We need a small delivery robot that drives itself along pavements and into buildings and trams, carrying meals and parcels to people who can't easily get out. It'll run on our city trial with a minder walking nearby, who can take over with a hand controller kept on the robot. We'll build two a year. It has to be yellow and black to match the trial's colours.

It carries 20 kg in at least 15 litres of space, locked until the customer is cleared to open it, even if the power fails. Nobody should reach over an edge higher than 900 mm. Keep it under 1,000 mm long and 750 mm wide for lifts and doors, and under 110 kg empty. It should do at least 1 m/s, turn round in a tram doorway, climb a 1 in 8 ramp fully loaded and cross a 50 mm platform gap. Plan on three hours out, averaging 250 W, at 24 V like our chargers. It works in rain. It must slow for people on any side, and if its front touches someone anywhere across its width it must stop before it pushes hard. A bystander on either side must be able to stop it, and we must be able to push it clear when it's dead. One person should be able to change the batteries without stripping the body.

Aim for €25,000 a robot in materials, bought parts and outside work, with any tooling written off in the first year. We have a general workshop with machine tools and a paint booth. Around us are the usual suppliers: foundries, welders, moulders, laminators, sheet-metal and plastics shops, print bureaus, platers and board assemblers.

---

## What the pavement asks of it

I take 76 kg empty, so 96 kg loaded, or 942 N.

- **Ramp, 1 in 8:** 942 × 0.124 = 117 N, plus about 19 N of rolling drag, makes 136 N. On two 300 mm wheels that is 136 × 0.15 / 2 = 10.2 N m each.
- **Platform gap, 50 mm:** small wheels drop in and must climb out, which sets the castor size.
- **Energy:** 250 W × 3 h = 750 Wh.
- **Touch:** the front must sense over its whole width, including the corners.

At two robots a year, a steel mould for each shell piece can't be written off within the cost aim. The shell has to come from printing, sheet and simple forming tools.

## Turning in a tram doorway

| Choice | Taken | Alternative | Why it loses |
|---|---|---|---|
| Drive | Two driven wheels in front, two castors behind | Four driven wheels, skid steered | Each turn takes about 235 N × 0.7 / √2 × 0.15 = 17 N m per wheel, from four drives |
| | | Steered axle | With a 525 mm wheelbase and 35° of lock, the turning radius is 750 mm |
| Batteries | Lithium iron phosphate, 10 kg | Sealed lead, 25 kg | Cheaper, and within the mass limit, but gives only about 720 of the 750 Wh in three hours |
| Shell | Printed tiles and bent sheet | Laminated shell | Needs full-size patterns and moulds for two robots a year |
| Frame | Bolted slotted profile | Welded tube | Needs a welding jig, and fittings can't be shifted later |
| Bumper guides | Ball bushes | Plain bushes | Jam when a corner is pushed |

The robot turns about the middle of its drive axle. The price is tail swing: the rear corners sweep about 0.72 m; the scanners bar a turn toward anyone they see within it.

## Stacking cargo over batteries

The two batteries stand on the floor plate, low and just behind the drive axle. The tub hangs above them from the top frame, with its floor 528 mm up. Electronics sit behind on a rubber-mounted tray. The roof ends at 809 mm, so the customer loads from above.

The tub is about 348 × 268 mm at mid-depth and 200 mm deep. That is 18.6 litres, or about 17.7 after the rounded corners.

The posts' centres stand 50 mm outside the main rails, on the 5 mm deck. Payload and upper body put about 90 N on each of four posts: 90 × 50 = 4,500 N mm. At the front posts only 26 mm of deck runs straight across, between its step and the battery hatch. With a 6.4 mm nut hole taken off, that strip has a modulus of 82 mm³, so even alone it sees 55 MPa. With the payload in a front quarter of the tub, one post takes about 120 N, which makes 73 MPa, against a yield of at least 130 for 5052-H32.

## Driving the wheels

Each wheel has a 200 W, 3,000 rpm motor and a 40:1 planetary gearhead. That gives 75 rpm, 1.18 m/s and 20 N m rated, against 10.2 on the ramp. A 50:1 gearhead would give only 0.94 m/s. A 1 N m spring-applied brake on the motor holds 40 N m at the wheel.

The gearhead drives through a jaw coupling, so it carries no wheel load. Two 6204 bearings in a turned housing do that. The tyre's centre lies only 4 mm outside the outer bearing's centre. In a skid, 190 N at the ground gives 28.5 N m; over the 24 mm between bearing centres that is about 1.2 kN. With the wheel's own load added, the outer bearing sees about 1.5 kN, well inside a 6204's static rating of about 6.5 kN.

The castors are 150 mm. In the gap, a pair carrying 197 N each needs about 139 N to climb out. A 100 mm pair would need 227 N, most of the 267 N that the drives give continuously. Each castor has twin wheels, 88 mm across, because a single one 40 mm wide could drop into the gap when turned along it. Each castor hangs on a sprung arm with about 20 mm of wheel travel, so that all four wheels stay down on uneven paving.

## A front that feels its corners

Cover and fenders sit on one beam with 12 mm of stroke. Each fender ends in an ear 335 mm from the centre plane, 2 mm beyond the fairing.

A push F on an ear loads each of four bushes, 70 mm apart in pairs, with F × 335 / 2 / 70 = 2.4F. At a friction of 0.15, plain bushes would resist with 1.4F and jam.

Two springs of 1.19 N/mm, compressed 14.5 mm at the trip, give 35 N. The switches trip after 2.5 mm, leaving 9.5. At a creep speed of 0.08 m/s, 50 ms of delay uses 4 mm. Braking at 2.5 m/s² on wet paving uses 1.3 on the level, and 2.5 down a 1 in 8 ramp, which leaves 3. At 0.12 m/s the ramp would take 11.6 in all, 2 more than there is. So the robot must already be creeping when it touches.

Slowing it is the sensors' job: a 16-beam scanner in front, two 270° scanners under the tail's corners, and a camera. They hold it to 0.08 m/s within 0.7 m of anything they see.

## Stopping, locking and pushing clear

Two stop buttons, one on each side of the roof, and both bumper switches feed a safety relay. It applies the brakes at once, and cuts the motors 50 ms after the trip, when the brakes grip. With the motors cut at once, the robot would gain about 0.05 m/s down a 1 in 8 ramp meanwhile. A key at the rear lifts the brakes from a standby battery while it's held; it springs back, or the robot could roll off down a ramp.

The lid's solenoid latch locks without current; a pull wire under the rear hood opens it if the supply is dead.

## Making two a year

| Pieces | Material | Process | What it asks of the shape |
|---|---|---|---|
| Cowl tiles, bumper cover, fenders, lid frame, small fittings | PA12 | Sintered from powder, painted | 3 mm walls; tiles within a 380 mm build; lapped or pegged seams |
| Lid skin, roof and side panels, hood | ABS | Laser cut, bent hot | Bends in one direction only |
| Fairings, side bands | ABS | Laser cut, edges routed | Flat, 10 mm thick |
| Cargo tub | ABS | Vacuum formed, flange faced | 4° draft, large radii |
| Frame members, bumper beam | Aluminium 6063-T6 | Sawn, drilled, tapped | Straight, square ends |
| Deck, floor, skirts, tray, rear panel | Aluminium 5052-H32 | Laser cut, some folded | Constant thickness |
| Drive plates, housings, guide blocks | Aluminium 6061-T6 | Cut or turned, then bored | Bearing and bush seats finished by machining |
| Axles | 42CrMo4 | Turned, milled, ground | Ground journal and seal land |
| Castor arms and brackets | Steel S235 | Laser cut, folded | Pin and bush holes reamed after folding |
| Guide pins | Steel C45 | Turned, hardened, ground, chromed | Plain 12 mm shank |
| Pivot pins, axle caps, bearing spacers | Stainless steel 303 | Turned | Plain round shapes |
| Springs | Spring steel | Coiled | Closed ends |
| Control board | FR4 | Etched, assembled, varnished | Four standoff holes |

Motors, gearheads, bearings, wheels, castors, sensors, batteries and power electronics are bought.

## Keeping water and cables out of the way

Roof channels fall toward the nose and drain ahead of the bulkhead. Splash walls, drive plates and floor screen the batteries and motors from wheel spray.

Eleven leads go under the deck to the drives, bumper switches and front scanner. They run beside the battery hatch and through a comb at its front edge, clear of the batteries' way up.

## Building and opening it

1. Bolt the lower frame, floor, uprights and upper frame, then the deck with its posts.
2. Fit bumper guides, bench-built drives, splash walls and castors.
3. Screw the beam to its pins as they stand in their bushes; set the switch cams; fit the cover, wheels and skirts.
4. Add the electronics, top frame, panels and bonded cowl.
5. Lower in the batteries, then the tub, and hang the lid.

For a battery change, unhook the lid's cords, lift out the tub after four screws, undo the terminals and straps, and raise each 5 kg battery by its handle. The hinges hold the lid with 8 N m, against an estimated 3.

## Check against the brief

| Target | Verdict |
|---|---|
| Two a year; yellow and black | Met; only simple forming tools |
| Drives itself on pavements, into buildings and trams | Not shown: computer, scanners, camera and inertial unit are in the model, but the driving software has to be written and tried on the routes |
| Length under 1,000, width under 750 mm | Met: 884 over the fan shroud, 670 over the ears |
| Loading edge under 900 mm | Met: 809 |
| Under 110 kg empty | Met by estimate, 76 kg; to be weighed |
| 20 kg, 15 litres | Volume met: about 17.7 litres. Load met at rest, with 73 MPa in the deck against a yield of at least 130; jolts to be tested |
| Locked until the customer is cleared, even without power | Met for the lock: its bolt is sprung shut, and only current or the pull wire draws it. How a customer is cleared has yet to be programmed |
| 1 m/s | Met: 1.18 |
| Turn in a tram doorway | Turns on the spot; the 0.72 m tail sweep is to be tested in the doorway. At creep speed a half turn takes about 28 s; whether the tram stands that long is to be tested too |
| 1 in 8 ramp | Met on torque; wet grip to be tested |
| 50 mm gap | Met by the sum: 139 N to climb out, of the drives' 267; turned along the gap, a castor 88 mm across always keeps a wheel on an edge |
| Three hours at 250 W, 24 V | Met by the sum: two 12.8 V lithium iron phosphate batteries of 40 Ah hold 1,024 Wh against 750. Lead of 40 Ah gives about three quarters of its 960 Wh in three hours, 720. Whether your chargers suit lithium iron phosphate is to be asked, then tested |
| Rain | To be tested |
| Slow for people on any side | Missed in a sliver beside each drive wheel; low things ahead are seen only by the camera, from 0.5 m on. No sensor is safety rated. Rated ultrasonic sensors, low in the bumper cover, skirts and rear panel, must do the slowing, as the tyres leave no room for a rated scanner in a front corner. Their number, places and fields are to be worked out, and whether their beams close all round is to be tested |
| Stop on touch across the front | At creep speed the sum leaves 4.2 mm of stroke on the level and 3 down a wet 1 in 8 ramp; to be tested. Missed at full speed, if a foot or pet gets in close, and for contact with the cowl above the bumper. The sensors' fields must allow for someone stepping in at full speed, and a pressure-sensitive edge must guard the cowl's nose: its stroke, its bend round the corners and its input at the relay are to be worked out |
| Stop from either side | Met: a button on each side of the roof, about 0.8 m up |
| Push clear when dead | Brakes lift by the key while the standby battery has charge. Missed when it's flat: one hand lever at the rear must lift both, and spring back as the key does; its linkage to the brakes is to be worked out. The gearheads' drag is to be tested |
| Hand controller kept on the robot | Met: a wireless gamepad in a cradle on the lid; how it stands rain is to be tested |
| One-person battery change | Met without stripping the body; lifting 5 kg from 0.5 m down inside the opening is to be tested |
| €25,000 | Not costed: a priced parts list, with the tooling in it, is needed before release; profile frame, sheet panels and untooled prints serve it, lithium and rated sensors strain it |

The model below doesn't have the rated sensors, the cowl's edge or the brakes' hand lever yet. I'll hold its release for these three and for the priced parts list.

design.py (build123d, millimetres) builds the pieces and their assembly, and ends with product, the parts list, where each made piece names the folder of its shop programs. Its other words: bodies: what moves as one, the first standing still; joins: how the copies of a body hold; joints: a tree, each at 0 in the pose drawn; loose: taken away before the rest moves; stops: copies that meet at the end of a range; couples: gears, screws, belts and cables; followers: pushed along until they touch; rolls: how it runs on the floor; springs: their two ends; cables: drawn only; order: each copy with the way it comes from, and how far; show: about six seconds of the product at work; along: threaded on before the wire is fixed; slings: cloth or cord fast to two bodies; carries: the load of its use; yearly: how many are made in a year; spec: the ratings, loads, sizes and flows of such a product; drives: what moves each axis; tools: tool points with their payload; unit: two parts of one bought reducer or screw; tolerances: datums, sizes and fits that matter, by piece. Part 1 of 5:

FILE: design.py
"""Autonomous delivery robot: a differential-drive platform under a yellow and black cowl. The nose points to -y, its left side to +x."""

import math
from functools import cache

from build123d import *


SIDES = (1, -1)  # left, right
UP, DOWN, LEFT, RIGHT, BACK, FRONT = (0, 0, 1), (0, 0, -1), (1, 0, 0), (-1, 0, 0), (0, 1, 0), (0, -1, 0)
ON = (Align.CENTER, Align.CENTER, Align.MIN)  # stands on its place
UNDER = (Align.CENTER, Align.CENTER, Align.MAX)  # hangs under its place
CLEAR = {3: 3.4, 4: 4.5, 5: 5.5, 6: 6.6, 8: 9}  # clearance holes, ISO 273 medium
PITCH = {3: 0.5, 4: 0.7, 5: 0.8, 6: 1, 8: 1.25}
TAP_DRILL = {3: 2.5, 4: 3.3, 5: 4.2, 6: 5, 8: 6.8}
CLINCH = {4: (5.4, 7.9, 2), 5: (6.4, 8.7, 2), 6: (8.7, 11, 4)}  # self-clinching nuts: hole, body, height
TAPPER_PILOT = 2.7  # hole for a 3.5 thread-forming screw for plastics
INSERT_HOLE, INSERT_L = 8, 10  # heat-set insert M6
EDGE_BREAK = 0.3  # chamfer on the cut edges of large pieces, where a hand meets them

# Roof and cowl
WALL = 3  # of all printed tiles, the lid's skin and the side panels
BOND, INSET_GAP = 0.1, 0.35  # glue line between two tiles, and beside what is let into one
ROOF_R, ROOF_Y, ROOF_Z = 3000, 570, 810  # the roof is an arc with this crest
COWL_X, COWL_EDGE_R = 314, 30
NOSE_ROWS = [(480, -213), (560, -211), (610, -202), (665, -179), (712, -153), (750, -130)]  # height, and y on the centre line
NOSE_CORNER_Y, NOSE_SWEEP = -120, 0.2  # the corners fall back as the middle comes forward
CHIN = [(0, 495), (82, 498), (144, 513), (219, 538), (278, 561), (330, 585)]  # lower edge seen from the front
CHIN_END_Y = -70
FLANK_EDGE = [(CHIN_END_Y, 599), (-22, 627), (49, 660), (135, 688), (231, 710), (311, 724), (373, 729)]  # lower edge seen from the side
FLANK_TAIL = [(390, 762), (432, 785), (450, 815)]
FLANK_SPLIT_Y = 100  # the printer takes 380 at most
RIB_W, RIB_H = 8, 9  # bonding ribs along the tiles' seams
LAP, PEG_D, PEGS = 8, 6, [(294, 16), (300, 36)]  # each tile laps under its neighbour, or is pegged to it (x, depth under the roof)
RAIL_LAP_Y, CAP_LAP_Y = (45, 335), (-85, -20)
CENTRE_X, NOTCH_X = 117, 37  # half widths of the black middle and of the chin's notch
BOWL_R, BOWL_Z = 137, 668
DISH_R, DISH_Y, DISH_Z = 238, -325, 748  # sphere of the recess
THROAT_W, THROAT_H, THROAT_Z, THROAT_Y = 216, 104, 701, -50
BROW_Z = 716
BROW_ROWS = [(-117, 114, 39), (-110, 121, 46), (-95, 122, 48), (-60, 112, 42), (-16, 80, 30)]  # y, half width, height over BROW_Z
POD_W, POD_H, POD_Z, POD_Y = 124, 88, 726, -66  # camera pod in the throat
CAMERA_W, CAMERA_H, CAMERA_Z, CAMERA_PITCH = 56, 27, 704, 70
SPINE_W, SPINE_T, SPINE_Z, SPINE_SCREW_Z = 40, 11, (545, 642), 572
DIMPLE_Z, DIMPLE_D, DIMPLE_DEPTH = 556, 16, 4  # round recess in the spine's foot
LAMP_W, LAMP_Y, LAMP_Z = 56, -209, 534
NICHE_TOP = 555  # the lamp's niche runs out into the dish, and a wall shuts it behind
CAP_OUTLINE = [(174, -116, 4), (206, -128, 40), (283, -114, 6)]  # front of the strip cap: x, y, corner radius
CAP_LENS = (247, -64, 54, 92)  # raised step on the cap: x, y, width, length
CAP_SCREW = (266, -124, 705)
GROOVE_W, CAP_GROOVE_X, NOSE_GROOVE_Y = 1.5, 277, (-128, -108)  # along the cap's outer edge, and on into the nose
LID_Y, LID_X = -12, 232  # front and sides of the roof opening
RAIL_X, RAIL_SPLIT_Y, RAIL_END_Y = 283, 190, 465
RAIL_SINK, RIDGE_W, RAIL_LIP = 10, 6, (4, 0.5)
LEDGE_X, LEDGE_SINK, LEDGE_END_Y = 214, 8.4, 377  # the lid's seat
FEET_Y, FOOT_HALF = (6, 368), 9  # ahead of the tub and behind it, so that it lifts out
WELL_X, WELL_Y, WELL_DEPTH = (222, 266), (5, 65), 26  # fingers get under the lid's right edge here
SPOUT_X, SPOUT_Y, SPOUT_WALL, DRAIN_L = (224, 241), (-46, 12), 2, 10
STOP_X, STOP_Y, STOP_HOLE = 263, {1: 10, -1: 358}, 22.3  # stop buttons: IEC 60947-5-1, 22 mm
ANTENNA_Y, ANTENNA_HOLE, ANTENNA_LEAN, ANTENNA_L = 266, 10.2, 26, 180

# Lid
LID_GAP, LID_SINK, PANEL_T = 1.5, 1, 1.5
LID_TAIL = [(0, 400), (75, 405), (174, 431), (LID_X - LID_GAP, 450)]
CENTRE_EDGE = [(CENTRE_X, LID_Y), (107, 75), (96, 178), (75, 405)]
STRIP_X = 174
PANEL_SEAMS, STRIP_SEAMS, SEAM_W, SEAM_DEPTH = (90,), (20, 78, 282), 0.6, 0.3  # y of the joints across the black panels, which are engraved
PAD_Y, PAD_RISE = 290, 22  # gamepad

# Lower body
DECK_Z, DECK_T = 340, 5  # its overhang carries the posts, and with them cowl and load
NOSE_Y, NOSE_R = -228, 1350  # the bumper's arc in plan
BUMPER_X, BUMPER_Z, BUMPER_EDGE_R, BUMPER_LIP_Y = 189.5, (72, 337), 9, -196
FENDER_X, FENDER_STEP_X = 321, 252
FENDER_GAP, FENDER_END_Y, FENDER_LIP = 6, -46, 10  # the fenders move with the bumper, inside the skirts; their lips pass over the stays and the skirts' screws
FENDER_LINE = [(-235, 246, 0), (-186, 256, 14), (-152, 298, 120), (-100, 334, 130), (-33, DECK_Z, 0)]  # y, z, corner radius
FENDER_GROOVE, FENDER_EDGE_R, FENDER_CUT = (-150, 299), 6, (245, 135)  # the lower edge climbs from this x to this z
EAR_X, EAR_T, EAR_TOP, EAR_R = 335, 4, 250, 12  # a fender's face runs on, ahead of skirt and fairing and 2 past them, so that the corner senses
SKIRT_T, TRIM_T, TRIM_EDGE_R = 2, 10, 3
SKIRT_END_Y, SKIRT_Z = 597, 205
FAIRING = [(-168, 160, 4), (-168, 256, 110), (-116, 315, 90), (-60, 319, 0), (60, 317, 5), (84, 288, 40), (132, 264, 30), (181, 209, 6), (403, 199, 5), (401, 165, 30), (354, 114, 80), (340, 46, 10),
           (225, 46, 150), (140, 72, 40), (124, 175, 150), (52, 288, 120), (-72, 306, 130), (-150, 254, 110), (-159.5, 160, 4)]  # y, z, corner radius
BAND = [(44, 336, 4), (SKIRT_END_Y, 336, 6), (SKIRT_END_Y, 198, 8), (405, 202, 0), (182, 212, 5), (134, 266, 30), (86, 290, 36), (62, 319, 5)]
PANEL_X, PANEL_BEND_R, RETURN_X = 305, 9, 245  # inner face of the black side panels
FRONT_Y, TAIL_Y = -38, 619  # outer faces of the side panels' returns
PANEL_LAP, RETURN_RELIEF = 2, 4  # the side panels pass the rear wall, and a slot frees their rear returns from the flat above
FLANK_T = 5
FLANK_PANEL = [(-30, 577, 1), (20, 613, 300), (104, 646, 500), (194, 673, 800), (294, 697, 500), (383, 703, 4), (413, 598, 4), (575, 577, 60), (624, 525, 40), (624, 345, 6), (490, 349, 300),
               (375, 381, 200), (290, 418, 120), (190, 510, 150), (85, 555, 300)]
SCANNER_D, SCANNER_H, SCANNER_Y, SCANNER_Z = 103, 72, -156, 394
PEDESTAL_X, PEDESTAL_Y = 88, (-211, -95)
PEDESTAL_SCREWS = [(s * 70, y) for s in SIDES for y in (-180, -112)]
PLATFORM_T, SCANNER_PITCH, SCANNER_LEAD_Y = 4, 60, -122
SKIRT_FLANGE_X, SKIRT_SCREW_X, SKIRT_SCREW_Y = 278, 290, (140, 260, 410, 525)  # driven from below, clear of the wheel
FAIRING_SCREWS, BAND_SCREWS = [(-130, 280), (92, 262), (190, 95), (340, 165)], [(110, 312), (240, 232), (420, 312), (565, 232)]  # from behind
TRIM_HOLE_DEPTH = 7.5
FRONT_SCREW_Z, TAIL_SCREW_Z, BULKHEAD_SCREW_Z, RETURN_TOP = (390, 468), (370, 470), 680, 492
NOSE_WAY = (0, 650)
VENT_AT, VENT_HOLES, VENT_D, VENT_PITCH, BULKHEAD_FOOT = (185, 392), (8, 7), 3, 7, (131, 371)  # perforated fields and lower screws of the bulkhead: x, z
PROP_Z, PROP_D, PROP_FLOOR = 120, 28, 6.5  # backs the skirt's lower edge
STAY_AT, STAY_D, STAY_PEG, STAY_BEAD, STAY_HOLE, STAY_THREAD, STAY_TAP = (-98, 299), 14, 8, 9, 12, 6, 14  # holds the skirt's nose, between tyre and fender
GROMMET_LIP = (3, 2)  # height of a grommet's tapered lip, and of its flange

# Rear and lid fittings
SHEET_T, BRACKET_T = 3, 4
WALL_Y, WALL_T, WALL_SCREW_Z, DRIP_Z = 381, 3, 685, (648, 624)  # between these heights the wall turns out at 45 degrees, over the hood's upstand
EAVE_Z, EAVE = 498, 14  # the hood's lower edge turns out at 45 degrees, and drips clear of the rear panel
HOOD_LINE = [(WALL_Y - WALL_T, 634), (WALL_Y - WALL_T, 594), (TAIL_Y - WALL, 564), (TAIL_Y - WALL, EAVE_Z), (TAIL_Y - WALL + EAVE, EAVE_Z - EAVE)]
HOOD_R, HOOD_SCREW_Z = (6, 48, 4), (612, 509)
REAR_PANEL_X, REAR_PANEL_Z, REAR_SCREW_X = 294, (203, 519), 160
FAN_AT, FAN_S, FAN_T, FAN_FLANGE, FAN_PITCH, FILTER_T = (0, 428), 80, 25, 4, 71.5, 6
SHROUD_W, SHROUD_DEEP, SHROUD_Z, SHROUD_PITCH = 110, 40, (368, 482), 130  # the fan draws its air from below, under a roof of 45 degrees
SWITCH_AT, SWITCH_BODY, SWITCH_PITCH = (180, 440), (64, 50, 40), 50
SOCKET_AT, SOCKET_BODY, SOCKET_PITCH, SOCKET_NOSE = (100, 440), (44, 30, 34), 34, (23.4, 12)
RESET_AT, RELEASE_AT = (-100, 455), (-180, 455)
# The rear scanners hang under the tail's corners, inside its outline. Turned 45 degrees, each looks along its flank and across the tail, 180 over the floor.
REAR_SCANNER_X, REAR_SCANNER_Y, REAR_SCANNER_Z, REAR_SCANNER_TURN = 283, 577, 228, 45
REAR_SCANNER_S, REAR_SCANNER_PITCH, GLAND_Z, GLAND_L = 50, 36, 20, 5
BRACKET_W, BRACKET_SCREW_Z, BRACKET_EDGE = 56, (254, 290), 12
LEAD_HOLE, REAR_LEAD = 20, (232, 596)
DECK_LEADS = [(0, SCANNER_LEAD_Y), *[(s * REAR_LEAD[0], REAR_LEAD[1]) for s in SIDES]]
HINGE_X, HINGE_Z, HINGE_L, HINGE_T, HINGE_K, HINGE_PITCH, HINGE_SPLIT = 130, 766, 60, 7, 16, 36, 37.2  # torque hinge 60 x 60
HINGE_HOLES_X = [s * HINGE_X + t * HINGE_PITCH / 2 for s in SIDES for t in SIDES]
HINGE_Y = WALL_Y + HINGE_K / 2
LID_FRAME_X, LID_RIM, RIM_X, LID_OPEN = 168, 14, 160, 90
CORD_D, KNOT_D, EYE_D, EYE_T = 3, 8, 3.6, 8  # two cords stop the lid
KEYHOLE_D, KEYHOLE_THROAT, KEYHOLE_L = 10, 2.6, 13  # a cord is pushed forward out of the lid's eye, and its knot passes here: then the tub lifts out
FOOT_EYE, LID_EYE = (204, 36, 736), (LID_FRAME_X, 175, 768)  # where the left cord leaves the front foot, and the lid's side rib
CATCH_X, CATCH_Y, CATCH_Z, CATCH_T, CATCH_SCREW_X, CATCH_SET = 188, 15, 730, 7, (22, 140), 1  # the catch is set so far up or down
SHELF_Y = 28  # the shelf ends under the tub's flange, and ahead of the batteries' way up
LATCH, LATCH_X, LATCH_PITCH, BOLT, BOLT_TRAVEL = (54, 26, 28), -83, 34, (8, 10), 10
TONGUE_X, TONGUE_W, TONGUE_T, BOLT_PLAY = LATCH_X + LATCH[0] / 2 + 1.5, 12, 19, 0.5  # the lid's hook, which the bolt holds down
TONGUE_NOTCH, TONGUE_ROOM = 11, 3  # the notch is open fore and aft, so that the lid locks wherever the hook lands in its slot
MAGNET_D, MAGNET_H, MAGNET_SINK = 12, 6, 0.2
REED_X, REED_Z, REED_D, REED_L, REED_MAGNET_X = 48, 717.5, 6, 24, 38  # out of the catch's field, with a magnet of its own over one end
LID_SEAL, SEAL_GAP = (9, 6), LEDGE_SINK - LID_SINK - WALL  # wide, and high before the lid squeezes it by 27%
PAD_BRIDGE, PAD_TAB = (60, 46, 24), (30, 5)  # the tab on its front: wide, and its lower edge
PAD_HOOKS = [(1, -7, 7), (-1, -22, -16), (-1, 16, 22)]  # behind or ahead, from x to x
TUB_Y, TUB_TOP, TUB_DEPTH, TUB_DRAFT, TUB_RIM_R = 197, (368, 288), 200, 4, 8
TUB_SHEET, TUB_T = 8, 3.2  # the sheet thins to this in the mean; the flange stays thicker, and is faced to it
TUB_FLANGE_X, TUB_FLANGE_Y, TUB_NOTCH = 212, (25, 357), (24, 13)  # the notches clear the cowl's front feet
TUB_SCREW_Y = (80, 314)

# Frame
BIG, SMALL = 30, 20  # slotted profiles, slot 8 and slot 6
SLOT = {BIG: [(4.1, 0), (4.1, 2.1), (8.3, 2.1), (8.3, 4.7), (4, 9)], SMALL: [(3.1, 0), (3.1, 1.6), (5.3, 1.6), (5.3, 3.7), (2.8, 6.1)]}  # half a slot: across, deep
CORE, CORE_DEPTH = {BIG: 8, SMALL: 5}, {BIG: 24, SMALL: 18}  # the thread in a profile's end
SINK_D = {BIG: 15, SMALL: 10}  # counterbores down to the slot's floor, so that a head bears on the core
FRAME_X, FRAME_Y, LOWER_END_Y = 195, (-167, 613), 260
FLOOR_Z, FLOOR_T = 50, 3
FLOOR_TOP, DECK_TOP = FLOOR_Z + FLOOR_T, DECK_Z + DECK_T
LOWER_Z, UPPER_Z = FLOOR_TOP + BIG / 2, DECK_Z - BIG / 2
LEG_Y = (-124, 217)
LOWER_CROSS_Y, UPPER_CROSS_Y = (FRAME_Y[0] + BIG / 2, LOWER_END_Y - BIG / 2), (FRAME_Y[0] + BIG / 2, 290, FRAME_Y[1] - BIG / 2)
FLOOR_SCREWS = [(s * FRAME_X, y) for s in SIDES for y in (0, 120)] + [(s * 70, y) for s in SIDES for y in LOWER_CROSS_Y]
DECK_SCREWS = [(s * FRAME_X, y) for s in SIDES for y in (400, 560)]
DECK_FRONT_Y, HATCH = -197, (179, -6, 234)  # the hatch over the batteries: half width, front, rear
SPLASH_T, SPLASH_GAP = 1.5, 0.5  # with the drive plates and the floor, five walls shut the wheels' spray out of the frame
SPLASH_FRONT_Y, SPLASH_SIDE_Y, SPLASH_REAR_Z = -134, (90, 195), (110, 280)  # their screws
POST_X, POST_Y, TAIL_POST_TOP, TOP_X, TOP_Z = 260, (-22, 368, 603), 519, 200, 725
WALL_RAIL_HOLES = [(x, TOP_Z - SMALL / 2) for x in (HINGE_X, 0, -HINGE_X)]
FRONT_RAIL_X = COWL_X - WALL - 1
TUB_Z, FOOT_T = TOP_Z + TUB_T, 6
LATCH_Z = TOP_Z - CATCH_SET - WALL
BOLT_Z = LATCH_Z - LATCH[2] / 2

# Drives. Their pieces are drawn about z, which counts outward from the robot's middle.
AXLE_Y, WHEEL_R, TYRE_W, TRACK, RIM_R = -25, 150, 70, 540, 100
RATIO = 40
PLATE_X, PLATE_T, PLATE_W, PLATE_TOP, PLATE_SCREW_Y = FRAME_X + BIG / 2, 8, 190, 333, 65
ENCODER_Z, ENCODER_D, ENCODER_PITCH, ENCODER_EAR = (4, 16), 30, 36, 2.5
BRAKE_Z, BRAKE_D, BRAKE_PCD, BRAKE_ANGLES = (20, 49), 56, 48, (30, 150, 270)
MOTOR_Z, MOTOR_S, MOTOR_SHAFT, ROTOR_D, TAIL_SHAFT = (49, 109), 60, 14, 35, 8
MOTOR_PILOT, MOTOR_PCD = 50, 70
GEAR_Z, GEAR_D, GEAR_FLANGE, GEAR_PILOT, GEAR_PCD, GEAR_SHAFT, FLANGE_T = (109, 169), 58, 70, 60, 75, 16, 8
COUPLING_D, COUPLING_Z, JAW_Z, JAW_BORE, JAW_ANGLE = 55, 174, (192, 210), 27, 22.5  # 60 N m, and 120 at most, for 20 rated and 60 in a brake's shock
CLAMP_X, CLAMP_SEAT, CLAMP_SLIT, HUB_BOSS = -16, 7, 1.5, (27, 2.5)
HOUSING_D, BARREL_D, HOUSING_PCD, HOUSING_END = 104, 70, 88, 284.5
AXLE_D, BEARING_D, BEARING_W, BEARING_Z = 20, 47, 14, (235, 259)  # bearing 6204: two circlips locate the outer one, the inner one floats in the bore
JOURNAL_D = AXLE_D + 0.01  # k6, ground
BORE_CLIP = (49.5, 1.85)  # groove to DIN 472: diameter, width
SEAL_D, SEAL_Z, SEAL_W, COLLAR_D = 30, 277, 7, 26
HUB_Z, HUB_D, HUB_FLANGE, HUB_PILOT, WHEEL_PCD, DISC_T = (286, 302), 86, 10, 40, 66, 6  # the wheel's flange is one piece with the axle
AXLE_START, AXLE_TAP, AXLE_CAP_T = JAW_Z[1] + 1, 17, 5  # a screw in its end clamps hub, inner rings and spacer against the collar
KEY_B, KEY_L, KEY_SINK, KEY_RISE, KEY_Z = 6, 22, 3.5, 2.8, 224  # DIN 6885 A in P9 keyways; two, counted as 1.5, bear 67 MPa at 40 N m

# Sprung castors. Their pieces are drawn about the swivel's x, in the robot's y and z.
CASTOR_X, CASTOR_Y, CASTOR_H, CASTOR_D, CASTOR_TRAIL, CASTOR_HOLES = 180, 455, 180, 150, 45, (60, 80)
STEEL_T, ARM_W, ARM_SWING, FORK_W = 3, 100, 5.5, 109
PIVOT_Y, PIVOT_Z, BUFFER_Y, BUFFER_D = 300, 228, 370, 20
PIN_D, PIN_PLAY, PIN_END_PLAY, BUSH_D, BUSH_FLANGE = 12, 0.08, 0.4, 14, 1
E_CLIP = (9, 1.15, 1.1, 18.5)  # DIN 6799: groove, its width, ring, outside
FORK_SCREWS = [(30, UPPER_CROSS_Y[1]), (CASTOR_X - FRAME_X, 335), (CASTOR_X - FRAME_X, 410)]  # toward the robot's middle, y
SEAT_D, SEAT_T, SEAT_SPIGOT = 46, 3, 12
CASTOR_SPRING = {"wire": 5, "outer": 42, "active_coils": 9, "free_length": 133, "fitted_length": DECK_Z - BIG - CASTOR_H - 2 * (STEEL_T + SEAT_T)}

# Bumper guides
GUIDE_X, GUIDE_Z, GUIDE_H, GUIDE_PITCH, BLOCK_Y = 166, 229, 45, 32, (-156.5, -56.5)
BALL_BUSH, GUIDE_WASHER_T = (21, 30), 2.5  # ball bushes, so that a push at a corner doesn't jam it
GUIDE_Y = (BLOCK_Y[0] - GUIDE_WASHER_T, BLOCK_Y[1] + GUIDE_WASHER_T)
BEAM_Y, BEAM_SECTION, BEAM_TOP, BEAM_X, BUMPER_TRAVEL = -191, (20, 50, 4), 246, 285, 12
GUIDE_COLLAR_D, GUIDE_PLAY = 16, 0.03  # the chrome fills 0.02 of it
GUIDE_HOLE = 10.5  # the pins stand in their bushes before they are screwed to the beam, whose holes take up 2.5 of their spacing either way
COVER_SCREW_Z, COVER_FLOOR, COVER_RIB_X, COVER_RIB_Z = 211, 5, (100, 178), (140, 280)
COVER_PEG, FENDER_INSERTS, FENDER_RIB_X = (COVER_RIB_X[0], 236), [(205, 236), (242, 216)], 280  # x, z
LIMIT_Y, LIMIT_SWING = -141.5, 6.8  # sealed V3 microswitch: its roller trips it at 1.7, and can go 3
LIMIT_L = 27.8  # body length
LIMIT_H = 15.9  # body height
LIMIT_T = 10.3  # body thickness
LIMIT_HOLE = 3.1  # mounting holes
LIMIT_HX = 22.2  # holes' distance along the body
LIMIT_HY = 10.3  # holes' distance across the body
LIMIT_PLUNGER = 6.3  # plunger's place along the body, from its middle
LIMIT_FREE = 10.75  # plunger's top above the body's middle, free
LIMIT_POT = 4  # height of the potting that its leads leave
LIMIT_LEADS = 18  # leads' distance along the body
LIMIT_HINGE = -11.5  # lever's hinge along the body, from its middle
LIMIT_TILT = 6.89  # lever's slope when free
LIMIT_LEVER = 25  # lever's length from its hinge to its tip or to the roller's axis
LIMIT_ROLLER = 4.8  # roller's diameter, 0 for a plain lever
CAM_X, CAM_W, CAM_H, CAM_Y, CAM_RAMP, CAM_ANGLE = 145.2, 12, 8, -133, 4, 40  # its flank presses the roller 2.4, whatever the stroke
CAM_FOOT, CAM_SET = 6.5, 3  # from the front, with the cover off, slots set it so far to either side, until its switch opens at 2.5 of stroke
APRON_W, APRON_T, CAM_SCREW_Z = 17, 4, (236, 218)
BUMPER_SPRING = {"wire": 1.4, "outer": 20, "active_coils": 5, "free_length": 40, "fitted_length": GUIDE_Y[0] - BEAM_Y - BEAM_SECTION[2]}

# Batteries and electronics
BATTERY, BATTERY_X, BATTERY_Y, TERMINAL_AT = (165, 197, 170), 84.5, 128.5, (50, -80)
HANDLE = (124, 20, 34, 3)  # across, wide, high, thick
PAN_T, PAN_X, PAN_LIP, MAT_T = 1.5, 178.5, 22, 2
BATTERY_Z = FLOOR_TOP + PAN_T + MAT_T
BATTERY_TOP = BATTERY_Z + BATTERY[2]
STRAP_Y, STRAP_W, STRAP_T, STRAP_SCREW_X, STRAP_X = (100, 185), 25, 10, 171.5, 178.5
COMB_X, COMB_Y, COMB_T, COMB_LANE, COMB_SCREWS = 168, (POST_Y[0] - SMALL / 2, 12), 9, 4, [(-100, -19), (100, -19)]
UNDER_DECK = 300  # the leads turn forward at this height
COMB_LEADS = {  # x in the comb, diameter; and x and z of its run along the deck, outboard of the batteries' way up
    "left bumper out": (156, 3, 219, 372), "left bumper in": (150, 3, 214, 378), "left motor": (75, 8, 204, 390), "left brake": (31, 4, 192, 408), "left encoder": (9, 4, 186, 414),
    "right bumper out": (-156, 3, -219, 372), "right bumper in": (-150, 3, -214, 378), "right motor": (-75, 8, -206, 390), "scanner": (-50, 7, -197, 400), "right brake": (-31, 4, -190, 408), "right encoder": (-9, 4, -184, 414),
}
TRAY_X, TRAY_Y, ISOLATOR_H, ISOLATOR_TAP = 238, (255, 588), 20, 6
TRAY_Z = DECK_TOP + ISOLATOR_H
TRAY_TOP = TRAY_Z + SHEET_T
ISOLATORS = [(s * 222, y) for s in SIDES for y in (272, 572)]
PLUG = (14, 10, 8)
UNITS = {  # size, places on the tray, and sockets on top
    "Motor driver": ((118, 76, 34), [(148, 305), (20, 305)], {"motor": (-20, -28), "encoder": (10, -28), "supply": (40, 28), "safety": (8, 28), "bus in": (-45, 28), "bus out": (-25, 28)}),
    "Contactor": ((54, 60, 62), [(200, 410)], {"in": (14, 20), "left": (14, -20), "right": (-14, -20), "coil": (-14, 20)}),
    "Safety relay": ((45, 100, 80), [(130, 415)], {"supply": (11, 40), "coil": (11, 24), "left stop": (11, 8), "left bumper": (11, -8), "left driver": (11, -24), "right driver": (11, -40),
                                                   "reset": (-11, 40), "release": (-11, 24), "brakes": (-11, 8), "permit": (-11, -8), "right stop": (-11, -24), "right bumper": (-11, -40)}),
    "Fuse block": ((100, 56, 36), [(160, 515)], {"plus": (-14, 18), "minus": (-38, 18), "charge in": (12, 18), "charge out": (38, 18),
                                                 "drives": (38, -18), "relay": (19, -18), "board": (0, -18), "standby": (-19, -18), "converter": (-38, -18)}),
    "Converter": ((74, 74, 32), [(45, 525)], {"in": (24, -26), "left": (24, 26), "right": (0, 26), "front": (0, -26), "computer": (-24, 26), "switch": (-24, 0), "wireless": (-24, -26)}),
    "Computer": ((170, 120, 56), [(-123, 510)], {"supply": (70, 48), "bus": (70, -50), "network": (40, -50), "camera": (10, -50), "inertial": (-20, -50)}),
    "Network switch": ((120, 70, 26), [(-135, 390)], {"supply": (46, 26), "computer": (22, 26), "left": (-14, 26), "right": (-44, 26), "wireless": (20, -26), "front": (-44, -26)}),
    "Wireless module": ((90, 60, 24), [(-125, 295)], {"supply": (32, 20), "network": (0, -20), "antenna": (32, -20)}),
    "Scanner interface": ((56, 70, 26), [(-207, 318)], {"supply": (14, 24), "network": (-14, 6), "scanner": (10, -24)}),
}
INERTIAL, INERTIAL_AT = (44, 32, 16), (-250, 40)
STANDBY, STANDBY_AT, STANDBY_PORTS = (56, 110, 70), (-252, 170), {"supply": (12, 44), "out": (-12, 44)}
BOARD, BOARD_AT, BOARD_HOLES, STANDOFF_H = (130, 96, 1.6), (30, 412), (120, 86), 10
BOARD_Z = TRAY_TOP + STANDOFF_H
BOARD_PLUGS = {  # the middle of each connector
    "supply": (45, 40), "relay": (25, 40), "charge": (5, 40), "fan": (-15, 40), "computer": (-42, 40),
    "left brake": (47, -40), "right brake": (33, -40), "lamp": (19, -40), "latch": (5, -40), "permit": (-59, 0), "lid": (-22, -40), "drivers": (-42, -40), "release": (56, -11),
}


def roof_z(y, over=0):
    """Height of the roof's arc, or of a parallel to it."""
    return ROOF_Z - ROOF_R + math.sqrt((ROOF_R + over) ** 2 - (y - ROOF_Y) ** 2)


def roof_angle(y, over=0):
    return math.degrees(math.asin((ROOF_Y - y) / (ROOF_R + over)))


def on_roof(x, y, over=0):
    """A place on the roof, with z square to it."""
    return Location((x, y, roof_z(y, over)), (roof_angle(y, over), 0, 0))


def seat(x, y, z, way, along=None):
    """A place whose z points the given way; along is its x, the run of a profile's slot."""
    return Location(Plane((x, y, z), x_dir=along or (BACK if way[0] else LEFT), z_dir=way))


def block(x0, x1, y0, y1, z0, z1):
    return Solid.make_box(abs(x1 - x0), abs(y1 - y0), abs(z1 - z0), Plane((min(x0, x1), min(y0, y1), min(z0, z1))))


def outline(corners):
    """A face from its corners (u, v) or (u, v, radius); two radii that would overlap share their side."""
    points = [Vector(*c[:2]) for c in corners]
    sides = [b - a for a, b in zip(points, points[1:] + points[:1])]
    turns = [math.radians(sides[i - 1].get_angle(side)) for i, side in enumerate(sides)]
    asked = [(c[2] if c[2:] else 0) * math.tan(turn / 2) for c, turn in zip(corners, turns)]
    room = [min(1, (side.length - 0.5) / (a + b)) if a + b else 1 for side, a, b in zip(sides, asked, asked[1:] + asked[:1])]
    legs = [leg * min(room[i - 1], room[i]) for i, leg in enumerate(asked)]
    enter = [p - sides[i - 1].normalized() * legs[i] for i, p in enumerate(points)]
    leave = [p + sides[i].normalized() * legs[i] for i, p in enumerate(points)]
    with BuildSketch() as sketch:
        with BuildLine():
            for i, leg in enumerate(legs):
                Line(leave[i - 1], enter[i])
                if leg > 1e-6:
                    TangentArc(enter[i], leave[i], tangent=sides[i - 1])
        make_face()
    face = sketch.face()
    return face if face.normal_at().Z > 0 else -face


def prism(face, plane, start, end):
    """A face laid on a plane, drawn from start to end along the plane's normal."""
    return Solid.extrude(plane.offset(start) * face, plane.z_dir * (end - start))


def across_y(face, y0, y1):
    """A face in x and z, drawn from y0 to y1."""
    return prism(face, Plane.XZ, -y0, -y1)


def both_sides(half):
    """Corners from the centre line outward, completed by their mirror images."""
    return [*half, *[(-c[0], *c[1:]) for c in reversed(half) if c[0]]]


def along_roof(section, y0, y1):
    """A section (x, height over the roof) swept along the roof's arc; its ends are square to the roof."""
    place = on_roof(0, y0) * Location(Plane.XZ)
    return Solid.revolve(place * section, roof_angle(y0) - roof_angle(y1), Axis((0, ROOF_Y, ROOF_Z - ROOF_R), RIGHT))


def roof_layer(x0, x1, low, high, y0=-150, y1=520):
    return along_roof(outline([(x0, low), (x1, low), (x1, high), (x0, high)]), y0, y1)


def turned(points):
    """A round piece from its half section (radius, z)."""
    with BuildPart() as piece:
        with BuildSketch(Plane.XZ):
            add(outline(points))
        revolve(axis=Axis.Z)
    return piece.part


def blind(d, depth):
    """A drilled hole with its point, sunk along -z."""
    return turned([(0, 0), (d / 2, 0), (d / 2, -depth), (0, -depth - 0.3 * d)])


def mirrored(part):
    with BuildPart() as other:
        add(part)
        mirror(about=Plane.YZ, mode=Mode.REPLACE)
    return other.part


PAD_PLACE = on_roof(0, PAD_Y, PANEL_T - LID_SINK)


# ---------------------------------------------------------------- cowl
@cache
def cowl_body(inset=0):
    """The cowl as one solid, or the room that lies so far inside it."""
    wide = COWL_X + 16
    with BuildPart() as nose:
        for z, y in NOSE_ROWS:
            with BuildSketch(Plane.XY.offset(z)):
                with BuildLine():
                    corner = NOSE_CORNER_Y + (NOSE_CORNER_Y - y) * NOSE_SWEEP + 1.1 * inset
                    ThreePointArc((-wide, corner), (0, y + 1.15 * inset), (wide, corner))
                    Polyline((wide, corner), (wide, -300), (-wide, -300), (-wide, corner))
                make_face()
        loft()
    with BuildPart() as body:
        with BuildSketch(Plane.YZ):
            with BuildLine():
                ThreePointArc(*[(y, roof_z(y, -inset)) for y in (-240, 150, 500)])
                Polyline((500, roof_z(500, -inset)), (500, NOSE_ROWS[0][0] + 5), (-240, NOSE_ROWS[0][0] + 5), (-240, roof_z(-240, -inset)))
            make_face()
        extrude(amount=COWL_X - inset, both=True)
        add(nose.part, mode=Mode.SUBTRACT)
        fillet([e for e in body.edges() if e.center().Z > CHIN[0][1] and e.center().Y < 490], COWL_EDGE_R - inset)
        with BuildSketch(Plane.XZ):  # the chin climbs toward the corners
            with BuildLine():
                chin = Spline(*[(x, z + 1.05 * inset) for x, z in [(-x, z) for x, z in CHIN[:0:-1]] + CHIN])
                Polyline(chin @ 1, (wide, 400), (-wide, 400), chin @ 0)
            make_face()
        extrude(amount=600, both=True, mode=Mode.SUBTRACT)
    return body.part


def flank_cut():
    """All that lies under the flank's lower edge and behind its tail."""
    with BuildSketch() as cut:
        with BuildLine():
            Spline(*FLANK_EDGE)
            Spline(FLANK_EDGE[-1], *FLANK_TAIL)
            Polyline(FLANK_TAIL[-1], (520, FLANK_TAIL[-1][1]), (520, 400), (CHIN_END_Y, 400), FLANK_EDGE[0])
        make_face()
    return prism(cut.face(), Plane.YZ, -400, 400)


def centre_zone(grow=0):
    """The black middle of the nose: the round recess, the roof over it and the notch under it."""
    with BuildSketch() as zone:
        with Locations((0, BOWL_Z)):
            Circle(BOWL_R + grow)
        with Locations((0, BOWL_Z + 100)):
            Rectangle(2 * (CENTRE_X + grow), 200)
        with Locations((0, BOWL_Z - 150)):
            Rectangle(2 * (NOTCH_X + grow), 100)
    return across_y(zone.face(), -260, LID_Y + grow)


def cap_zone(wider=0, longer=0):
    (x0, y0, r0), (x1, y1, r1), (x2, y2, r2) = CAP_OUTLINE
    corners = [(x0 - wider, y0 - longer, r0), (x1, y1 - longer, r1), (x2 + wider, y2 - longer, r2), (x2 + wider, LID_Y + longer), (x0 - wider, LID_Y + longer)]
    return prism(outline(corners), Plane.XY, CAP_SCREW[2] + 8 - longer, 800)


def lap(tip, edge, root, under, y0, y1):
    """A step on a tile's edge, on which its neighbour's underside is laid and glued."""
    low = under - BOND - WALL
    return along_roof(outline([(tip, low), (root, low), (root, under + 1), (edge, under + 1), (edge, under - BOND), (tip, under - BOND)]), y0, y1)


PEG_PLACES = [seat(x, FLANK_SPLIT_Y, roof_z(FLANK_SPLIT_Y) - deep, BACK) for x, deep in PEGS]


@cache
def cowl_shell():
    """The left half of the cowl's wall, with the ribs along its seams and the roof left open."""
    with BuildPart() as seams:
        add(block(LID_X, PANEL_X + 10, FLANK_SPLIT_Y - RIB_W / 2, FLANK_SPLIT_Y + RIB_W / 2, roof_z(FLANK_SPLIT_Y) - 45, 850))
        add(roof_layer(RAIL_X - RIB_W, RAIL_X + RIB_W / 2, -RAIL_SINK - WALL, 5, LID_Y - 5))
        add(block(BOWL_R + 2, STRIP_X - 3, -200, LID_Y, BOWL_Z + 48, 850) - cowl_body(2 * WALL + 2))
        add(block(0, RAIL_X, LID_Y - RIB_W / 2, LID_Y + 5, roof_z(LID_Y) - RIB_H - WALL, 850))
    with BuildPart() as room:
        add(cowl_body(WALL))
        add(seams.part, mode=Mode.SUBTRACT)
    with BuildPart() as shell:
        add(cowl_body())
        add(room.part, mode=Mode.SUBTRACT)
        add(block(1, 400, -300, 600, 400, 900), mode=Mode.INTERSECT)
        add(block(-5, RAIL_X + BOND, LID_Y, 600, 400, 900), mode=Mode.SUBTRACT)
        add(flank_cut(), mode=Mode.SUBTRACT)
        add(lap(RAIL_X - LAP, RAIL_X + BOND, RAIL_X + RIB_W / 2, -RAIL_SINK - WALL, *RAIL_LAP_Y))
    return shell.part


def sill(x0, x1):
    """The ledge behind the nose on which the lid's front edge lies."""
    return roof_layer(x0, x1, -LEDGE_SINK - WALL, -LEDGE_SINK, LID_Y - 4, LID_Y + 11)


def groove(x, y0, y1):
    """A groove in the top of the cowl, half as deep as its wall."""
    return block(x, x + GROOVE_W, y0, y1, CAP_SCREW[2], ROOF_Z) - cowl_body(WALL / 2)


@cache
def make_left_cheek():
    x, y, z = CAP_SCREW
    with BuildPart() as boss:
        with Locations(seat(x, y + 10, z, FRONT)):
            Cylinder(6, 30, align=ON)
        add(cowl_body(WALL / 2), mode=Mode.INTERSECT)
    with BuildPart() as cheek:
        add(cowl_shell())
        add(block(0, 400, -300, FLANK_SPLIT_Y, 400, 900), mode=Mode.INTERSECT)
        add(boss.part)
        add(centre_zone(BOND), mode=Mode.SUBTRACT)
        add(cap_zone(INSET_GAP, BOND), mode=Mode.SUBTRACT)
        add(groove(RAIL_X - GROOVE_W / 2, *NOSE_GROOVE_Y), mode=Mode.SUBTRACT)
        add(sill(CENTRE_X + BOND, STRIP_X - INSET_GAP))
        for edge, way in ((STRIP_X, 1), (RAIL_X, -1)):
            add(lap(edge + way * LAP, edge - way * INSET_GAP, edge - way * RIB_W / 2, -WALL, *CAP_LAP_Y))
        with Locations(*PEG_PLACES):
            add(turned([(0, 0), (PEG_D / 2 - BOND, 0), (PEG_D / 2 - BOND, RIB_W - 1), (PEG_D / 2 - 1, RIB_W), (0, RIB_W)]))
        with Locations(seat(x, y, z, FRONT)):
            Cylinder(3.6, 20, align=ON, mode=Mode.SUBTRACT)
            Cylinder(CLEAR[4] / 2 - 0.3, 12, align=UNDER, mode=Mode.SUBTRACT)
        with Locations(seat(FRONT_RAIL_X, POST_Y[0], TOP_Z - SMALL / 2, LEFT)):
            Cylinder(7, WALL, align=ON)
            Cylinder(CLEAR[5] / 2, 2 * WALL, align=ON, mode=Mode.SUBTRACT)
    return cheek.part


def make_right_cheek():
    return mirrored(make_left_cheek())


@cache
def make_left_flank():
    with BuildPart() as flank:
        add(cowl_shell())
        add(block(0, 400, FLANK_SPLIT_Y + BOND, 600, 400, 900), mode=Mode.INTERSECT)
        for place, hole in zip(PEG_PLACES, (PEG_D, CLEAR[PEG_D])):  # the upper peg locates, the lower has room for the print's scatter
            with Locations(place):
                Cylinder(hole / 2, RIB_W, align=ON, mode=Mode.SUBTRACT)
    return flank.part


def make_right_flank():
    return mirrored(make_left_flank())


@cache
def make_left_cap():
    x, y, z = CAP_SCREW
    lens_x, lens_y, lens_w, lens_l = CAP_LENS
    with BuildPart() as lens:
        with BuildSketch(Plane(on_roof(lens_x, lens_y, -2))):
            RectangleRounded(lens_w, lens_l, 12)
        extrude(amount=7)
        fillet(lens.faces().sort_by(SortBy.AREA)[-2:].sort_by(Axis.Z)[-1].edges(), 3.5)
    with BuildPart() as cap:
        add(cowl_shell())
        add(cap_zone(), mode=Mode.INTERSECT)
        add(groove(CAP_GROOVE_X, NOSE_GROOVE_Y[0], LID_Y), mode=Mode.SUBTRACT)
        add(lens.part)
        add(sill(STRIP_X, LEDGE_X - BOND))
        add(block(x - 6, x + 6, y + 10, y + 22, z - 6, roof_z(y + 10) - 2))  # lug for the screw in the nose
        with Locations(seat(x, y + 10, z, FRONT)):
            Cylinder(TAPPER_PILOT / 2, 12, align=UNDER, mode=Mode.SUBTRACT)
    return cap.part


def make_right_cap():
    return mirrored(make_left_cap())


def dish(grow=0):
    with BuildPart() as ball:
        with Locations(Location((0, DISH_Y, DISH_Z), (0, 0, -90))):
            Sphere(DISH_R + grow)
    return ball.part


def oval(width, height, z, y0, y1):
    """An elliptic bar along y."""
    with BuildSketch() as section:
        with Locations((0, z)):
            Ellipse(width / 2, height / 2)
    return across_y(section.face(), y0, y1)


def brow(inset=0):
    with BuildPart() as hump:
        for y, half, rise in BROW_ROWS:
            with BuildSketch(Plane.XZ.offset(-y - inset)):
                with Locations((0, BROW_Z)):
                    Ellipse(half - inset, rise - inset)
        loft()
        add(block(-200, 200, -200, 0, BROW_Z + 4, 800), mode=Mode.INTERSECT)
    return hump.part


def bowl_lap():
    """The rim that lies behind the edges of both cheeks."""
    with BuildPart() as root:
        add(cowl_body(WALL / 2))
        add(centre_zone(-0.5), mode=Mode.INTERSECT)
    with BuildPart() as rim:
        add(cowl_body(WALL + BOND))
        add(centre_zone(LAP), mode=Mode.INTERSECT)
        add(root.part)
        add(cowl_body(2 * WALL), mode=Mode.SUBTRACT)
        add(centre_zone(0.5 - WALL), mode=Mode.SUBTRACT)
        add(block(-200, 200, LID_Y - RIB_W, 100, 400, 900), mode=Mode.SUBTRACT)
    return rim.part


@cache
def make_bowl():
    rim = BOWL_R - WALL
    with BuildPart() as scoop:
        add(dish())
        add(oval(2 * rim, 2 * rim, BOWL_Z, -260, 0), mode=Mode.INTERSECT)
    with BuildPart() as throat:
        add(oval(THROAT_W, THROAT_H, THROAT_Z, -160, THROAT_Y))
        add(oval(POD_W, POD_H, POD_Z, POD_Y, 0), mode=Mode.SUBTRACT)
    with BuildPart() as room:
        add(cowl_body(WALL))
        add(dish(WALL), mode=Mode.SUBTRACT)
        add(oval(THROAT_W + 2 * WALL, THROAT_H + 2 * WALL, THROAT_Z, -160, THROAT_Y + WALL), mode=Mode.SUBTRACT)
        add(block(-200, 200, LID_Y - RIB_W / 2, 0, roof_z(LID_Y) - RIB_H - WALL, 850), mode=Mode.SUBTRACT)
    with BuildPart() as niche:
        add(block(-LAMP_W / 2 - WALL, LAMP_W / 2 + WALL, LAMP_Y, LAMP_Y + 14, LAMP_Z - 8, NICHE_TOP))
        add(dish(WALL / 2), mode=Mode.SUBTRACT)
    with BuildPart() as bowl:
        add(cowl_body())
        add(block(-200, 200, -260, 0, 400, 900), mode=Mode.INTERSECT)
        add(scoop.part, mode=Mode.SUBTRACT)
        add(brow())
        add(room.part, mode=Mode.SUBTRACT)
        add(centre_zone(), mode=Mode.INTERSECT)
        add(bowl_lap())
        add(throat.part, mode=Mode.SUBTRACT)
        add(flank_cut(), mode=Mode.SUBTRACT)
        add(sill(-CENTRE_X, CENTRE_X))
        add(niche.part)
        add(block(-LAMP_W / 2 - INSET_GAP, LAMP_W / 2 + INSET_GAP, LAMP_Y - 9, LAMP_Y + 6.1, LAMP_Z - 3, NICHE_TOP), mode=Mode.SUBTRACT)
        with Locations(seat(0, LAMP_Y + 5, LAMP_Z - 3, BACK)):  # way for the lamp's lead
            Cylinder(2.2, 14, align=ON, mode=Mode.SUBTRACT)
        with Locations(spine_seat(-1)):
            Cylinder(5, 11, align=UNDER)
        with Locations(spine_seat(1)):
            Cylinder(TAPPER_PILOT / 2, 14, align=UNDER, mode=Mode.SUBTRACT)
        with Locations(seat(0, THROAT_Y + WALL, CAMERA_Z, BACK)):
            Box(CAMERA_W + 0.6, CAMERA_H + 0.6, 60, mode=Mode.SUBTRACT)
            with GridLocations(CAMERA_PITCH, 0, 2, 1):
                Cylinder(TAPPER_PILOT / 2, 11, align=UNDER, mode=Mode.SUBTRACT)
    return bowl.part


def spine_seat(over, z=SPINE_SCREW_Z):
    """The place of the spine's screw, or another on its middle, so far over the dish."""
    down = math.asin((DISH_Z - z) / DISH_R)
    way = Vector(0, -math.cos(down), math.sin(down))
    return seat(*(Vector(0, DISH_Y, DISH_Z) - way * (DISH_R - over)), tuple(way))


def make_spine():
    half = SPINE_W / 2
    section = outline([(-half, DISH_R + 5), (-half, DISH_R - SPINE_T + 3, 3), (-7, DISH_R - SPINE_T + 3), (-5, DISH_R - SPINE_T, 1), (5, DISH_R - SPINE_T, 1), (7, DISH_R - SPINE_T + 3), (half, DISH_R - SPINE_T + 3, 3), (half, DISH_R + 5)])
    foot, head = (math.degrees(math.asin((DISH_Z - z) / DISH_R)) for z in SPINE_Z)
    with BuildPart() as spine:
        revolve(Location((0, DISH_Y, DISH_Z), (-foot, 0, 0)) * section, Axis((0, DISH_Y, DISH_Z), LEFT), foot - head)
        add(dish(-BOND), mode=Mode.INTERSECT)
        with Locations(spine_seat(SPINE_T + 1)):
            CounterBoreHole(1.95, 3.8, 4, 15)
        with Locations(spine_seat(SPINE_T - DIMPLE_DEPTH, DIMPLE_Z)):
            Cylinder(DIMPLE_D / 2, SPINE_T, align=ON, mode=Mode.SUBTRACT)
    return spine.part


def spout_bore():
    """The way of the rain from the lid's ledge, the channel and the finger well: over the frame, and out ahead of the bulkhead."""
    (tip, back), drain, floor = SPOUT_Y, LID_Y + DRAIN_L, -RAIL_SINK - WALL
    section = [(tip - 1, TOP_Z + 0.5 + SPOUT_WALL), (back, roof_z(back, -WELL_DEPTH) - 1), (back, roof_z(back, floor) - 0.5), (drain, roof_z(drain, floor) - 0.5), (drain, roof_z(drain, -5)), (tip - 1, roof_z(tip - 1, -5))]
    return prism(outline(section), Plane.YZ, *SPOUT_X)

def rail_tile(y0, y1, holes=(), well=False):
    """A length of the left rail: a channel between the lid and the flank, with the lid's ledge, a web that closes the bay beside the tub, and a foot to the frame."""
    lip_w, lip_h = RAIL_LIP
    floor = -RAIL_SINK - WALL
    section = outline([(LEDGE_X, -LEDGE_SINK), (LID_X, -LEDGE_SINK), (LID_X, 0, 1), (LID_X + RIDGE_W, 0, 1), (LID_X + RIDGE_W, -RAIL_SINK), (RAIL_X - lip_w, -RAIL_SINK), (RAIL_X - lip_w, lip_h, 1), (RAIL_X, lip_h, 1),
                       (RAIL_X, floor), (LEDGE_X, floor)])
    with BuildPart() as tile:
        add(along_roof(section, y0 - 10, y1 + 10))
        add(block(0, 400, y0, y1, 600, 900), mode=Mode.INTERSECT)
        add(block(0, LID_X, LEDGE_END_Y, 600, 600, 900), mode=Mode.SUBTRACT)
        above = roof_layer(0, 400, floor + 1, 120)
        add(block(LEDGE_X, LEDGE_X + WALL, y0, min(y1, LEDGE_END_Y), TOP_Z, 820) - above)
        front = y0 < FEET_Y[0]
        y = FEET_Y[not front]
        foot = [(TOP_X - 9, TOP_Z), (LEDGE_X + 7, TOP_Z), (LEDGE_X + 7, roof_z(y + 40)), (LEDGE_X + 1, roof_z(y + 40)), (LEDGE_X + 1, TOP_Z + FOOT_T, 6), (TOP_X - 9, TOP_Z + FOOT_T)]
        add(across_y(outline(foot), y - FOOT_HALF, FOOT_EYE[1] if front else y + FOOT_HALF) - above)
        with Locations((TOP_X, y, TOP_Z + FOOT_T)):
            Hole(CLEAR[5] / 2, FOOT_T)
        if front:
            x, y, z = FOOT_EYE
            add(block(x - 7, LEDGE_X + 2, y - EYE_T, y, TOP_Z + 1, z + 7))  # eye for the lid's cord
            with Locations(seat(x, y, z, BACK)):
                Hole(EYE_D / 2, EYE_T)
            add(block(SPOUT_X[0] - SPOUT_WALL, SPOUT_X[1] + SPOUT_WALL, SPOUT_Y[0], SPOUT_Y[1] + SPOUT_WALL, TOP_Z + 0.5, 820) - above)
            add(roof_layer(LEDGE_X + 5, RAIL_X - LAP - 2, floor - BOND - WALL, floor - BOND, y1 - 2 * LAP, y1 + LAP))  # lap under the rear rail
            add(roof_layer(LEDGE_X + 5, RAIL_X - LAP - 2, floor - 1, floor + 1, y1 - 2 * LAP, y1 - WALL))
        if well:
            add(roof_layer(WELL_X[0] - WALL, WELL_X[1] + WALL, -WELL_DEPTH - WALL, floor + 1, WELL_Y[0] - WALL, WELL_Y[1] + WALL))
            add(roof_layer(*WELL_X, -WELL_DEPTH, 5, *WELL_Y), mode=Mode.SUBTRACT)
        if front:
            add(spout_bore(), mode=Mode.SUBTRACT)
        for y, d in holes:
            with Locations(on_roof(STOP_X, y, -RAIL_SINK)):
                Hole(d / 2, 2 * WALL)
    return tile.part


def make_left_front_rail():
    return rail_tile(LID_Y + BOND, RAIL_SPLIT_Y, [(STOP_Y[1], STOP_HOLE)])


def make_right_front_rail():
    return mirrored(rail_tile(LID_Y + BOND, RAIL_SPLIT_Y, well=True))


def make_left_rear_rail():
    return rail_tile(RAIL_SPLIT_Y + BOND, RAIL_END_Y, [(ANTENNA_Y, ANTENNA_HOLE)])


def make_right_rear_rail():
    return mirrored(rail_tile(RAIL_SPLIT_Y + BOND, RAIL_END_Y, [(STOP_Y[-1], STOP_HOLE)]))


# ---------------------------------------------------------------- lid
def lid_sheet(plan, low, high, seams=()):
    """A sheet bent to the roof's arc and cut to a plan."""
    with BuildPart() as sheet:
        add(roof_layer(-LID_X, LID_X, low, high, LID_Y + LID_GAP))
        add(prism(plan, Plane.XY, 700, 850), mode=Mode.INTERSECT)
        for y in seams:
            add(roof_layer(-LID_X, LID_X, high - SEAM_DEPTH, high + 1, y - SEAM_W / 2, y + SEAM_W / 2), mode=Mode.SUBTRACT)
    return sheet.part


def make_lid_skin():
    edge = LID_X - LID_GAP
    return lid_sheet(outline([(-edge, -50), *[(-x, y) for x, y in LID_TAIL[:0:-1]], *LID_TAIL, (edge, -50)]), -LID_SINK - WALL, -LID_SINK)


@cache
def make_left_roof_panel():
    with BuildSketch() as plan:
        with BuildLine():
            Spline((CENTRE_X + 1, LID_Y - 10), *CENTRE_EDGE[1:])
            Polyline(CENTRE_EDGE[-1], (0.4, LID_TAIL[0][1]), (0.4, LID_Y - 10), (CENTRE_X + 1, LID_Y - 10))
        make_face()
    return lid_sheet(plan.face(), -LID_SINK, PANEL_T - LID_SINK, PANEL_SEAMS)


def make_right_roof_panel():
    return mirrored(make_left_roof_panel())


@cache
def make_left_roof_strip():
    return lid_sheet(outline([(STRIP_X, -50), *LID_TAIL[2:], (LID_X - LID_GAP, -50)]), -LID_SINK, PANEL_T - LID_SINK, STRIP_SEAMS)


def make_right_roof_strip():
    return mirrored(make_left_roof_strip())


def hinge_line(gap):
    """The foot and the head of the sloping end of the lid's rim (x, z), or of a parallel so far outside it."""
    foot, head = HINGE_Z + SEAL_GAP / 2, roof_z(WALL_Y) - LID_SINK - WALL
    shift = gap * math.tan(math.atan2(head - foot, LID_FRAME_X - RIM_X) / 2)
    return [(RIM_X + shift, foot - gap), (LID_FRAME_X + shift, head - gap)]


def make_lid_frame():
    """Ribs under the lid, with bosses for its magnets, keyholes for its cords, the hook for the latch and the rim for its hinges."""
    under, front, rear = -LID_SINK - WALL - BOND, CATCH_Y - TONGUE_W / 2, WALL_Y - LID_SEAL[0] - 1
    with BuildPart() as frame:
        add(across_y(outline(both_sides(hinge_line(0))), WALL_Y - LID_RIM, WALL_Y))
        with BuildPart(mode=Mode.PRIVATE) as ribs:
            for x in (-LID_FRAME_X + 2, 0, LID_FRAME_X - 2):
                add(block(x - 2, x + 2, front, rear, 700, 850))
            for y in (front + 2, 190):
                add(block(-LID_FRAME_X, LID_FRAME_X, y - 2, y + 2, 700, 850))
            for s in SIDES:
                add(block(s * (LID_FRAME_X - EYE_T), s * LID_FRAME_X, LID_EYE[1] - 2 * KEYHOLE_L, 190, 700, 850))
            add(roof_layer(-LID_X, LID_X, under - 20, 5), mode=Mode.INTERSECT)
        add(ribs.part)
        with BuildSketch(Plane.XY.offset(700), mode=Mode.PRIVATE) as flanges:
            with Locations((0, (front + rear) / 2)):
                Rectangle(2 * LID_FRAME_X, rear - front)
            with Locations(*[(s * (LID_FRAME_X / 2 - 4), y) for s in SIDES for y in (102, 280)]):
                RectangleRounded(LID_FRAME_X - 28, 158, 12, mode=Mode.SUBTRACT)
        add(prism(flanges.sketch_local.face(), Plane.XY, 700, 850) & roof_layer(-LID_X, LID_X, under - 2, 5))
        with Locations((0, CATCH_Y, CATCH_Z), (REED_MAGNET_X, CATCH_Y, CATCH_Z)):
            Cylinder(9, 30, align=ON)
            Cylinder(MAGNET_D / 2 + BOND, MAGNET_H + MAGNET_SINK, align=ON, mode=Mode.SUBTRACT)
        add(prism(oblong(front, front + TONGUE_W, BOLT_Z - BOLT[1] / 2 - 7, CATCH_Z + 30, 3), Plane.YZ, TONGUE_X, TONGUE_X + TONGUE_T))
        with Locations((TONGUE_X, CATCH_Y, BOLT_Z + BOLT_PLAY)):
            Box(2 * TONGUE_NOTCH, 2 * TONGUE_W, BOLT[1] + 4 * BOLT_PLAY, mode=Mode.SUBTRACT)
        add(roof_layer(-LID_X, LID_X, under, 60), mode=Mode.SUBTRACT)
        with Locations(*[seat(x, WALL_Y, HINGE_Z + HINGE_PITCH / 2, BACK) for x in HINGE_HOLES_X]):
            Hole(INSERT_HOLE / 2, INSERT_L + 2)
        with BuildSketch(Plane.YZ.offset(LID_FRAME_X - EYE_T), Plane.YZ.offset(-LID_FRAME_X)):
            with Locations(LID_EYE[1:]):
                Circle(EYE_D / 2)
                Rectangle(KEYHOLE_L, KEYHOLE_THROAT, align=(Align.MAX, Align.CENTER))
                with Locations((-KEYHOLE_L, 0)):
                    Circle(KEYHOLE_D / 2)
        extrude(amount=EYE_T, mode=Mode.SUBTRACT)
    return frame.part


def lid_cord(side):
    """Knotted behind both eyes, as it lies over the tub's flange under the shut lid. Taut, it holds the lid upright and draws its knot away from the keyhole."""
    low, high, bend = Vector(FOOT_EYE), Vector(LID_EYE), 8
    upright = Vector(high.X, HINGE_Y + high.Z - HINGE_Z, HINGE_Z + HINGE_Y - high.Y)
    spare = (upright - low).length - (low.X - high.X) - (high.Z - low.Z) + 4 * bend * (2 - math.pi / 2)
    fold, back = (spare + low.Y + high.Y) / 2, low.X - 2.5 * bend
    corners = [(low.X, low.Y - EYE_T, low.Z), (low.X, fold, low.Z), (back, fold, low.Z), (back, high.Y, low.Z), (back, high.Y, high.Z), (high.X - EYE_T, high.Y, high.Z)]
    corners = [(side * x, y, z) for x, y, z in corners]
    with BuildPart() as cord:
        with BuildLine() as path:
            FilletPolyline(*corners, radius=bend)
        with BuildSketch(Plane(corners[0], z_dir=BACK)):
            Circle(CORD_D / 2)
        sweep(path=path.wire())
        with Locations(seat(*corners[0], FRONT), seat(*corners[-1], (-side, 0, 0))):
            add(turned([(0, 0), (KNOT_D / 2, 0, 1), (KNOT_D / 2, KNOT_D - 1, 3), (0, KNOT_D - 1)]))
    return cord.part


def make_left_lid_cord():
    return lid_cord(1)


def make_right_lid_cord():
    return lid_cord(-1)


def make_cradle():
    """A hollow trestle and a tray, whose hooks snap over the gamepad's bridge; their ramps take up the play and let go at a pull."""
    deep, high = PAD_BRIDGE[1] / 2 + 0.2, PAD_RISE + PAD_BRIDGE[2]
    with BuildPart() as cradle:
        add(across_y(outline(both_sides([(0, -3), (60, -3), (60, 3), (52, 3), (40, PAD_RISE, 3), (0, PAD_RISE)])), -deep - 2.5, deep + 2.5))
        add(across_y(outline([(-46, 3, 1), (46, 3, 1), (36, PAD_RISE - 3, 3), (-36, PAD_RISE - 3, 3)]), -50, 50), mode=Mode.SUBTRACT)
        add(block(-2, 2, -deep, deep, 2, PAD_RISE - 2))
        for s, x0, x1 in PAD_HOOKS:
            add(prism(outline([(s * deep, PAD_RISE - 1), (s * deep, high - 0.2), (s * (deep - 1), high + 0.8), (s * (deep - 1), high + 1.2), (s * (deep + 0.6), high + 4), (s * (deep + 2), high + 4), (s * (deep + 2.5), PAD_RISE - 1)]), Plane.YZ, x0, x1))
        add(PAD_PLACE.inverse() * roof_layer(-100, 100, -10, PANEL_T - LID_SINK + BOND), mode=Mode.SUBTRACT)
    return cradle.part


# ---------------------------------------------------------------- lower covers
def base_body(inset=0):
    """The blunt front of the base, from which the bumper and the fenders are cut."""
    low, high = BUMPER_Z
    with BuildPart() as body:
        with BuildSketch(Plane.XY.offset(low - inset)):
            with Locations((0, NOSE_Y + NOSE_R)):
                Circle(NOSE_R - inset)
            with Locations((0, FENDER_LINE[-1][0] + inset)):
                Rectangle(700, 300, align=(Align.CENTER, Align.MAX), mode=Mode.INTERSECT)
        extrude(amount=high - low)
        fillet(body.edges().filter_by(GeomType.CIRCLE).sort_by(Axis.Z)[-1], BUMPER_EDGE_R - inset)
    return body.part
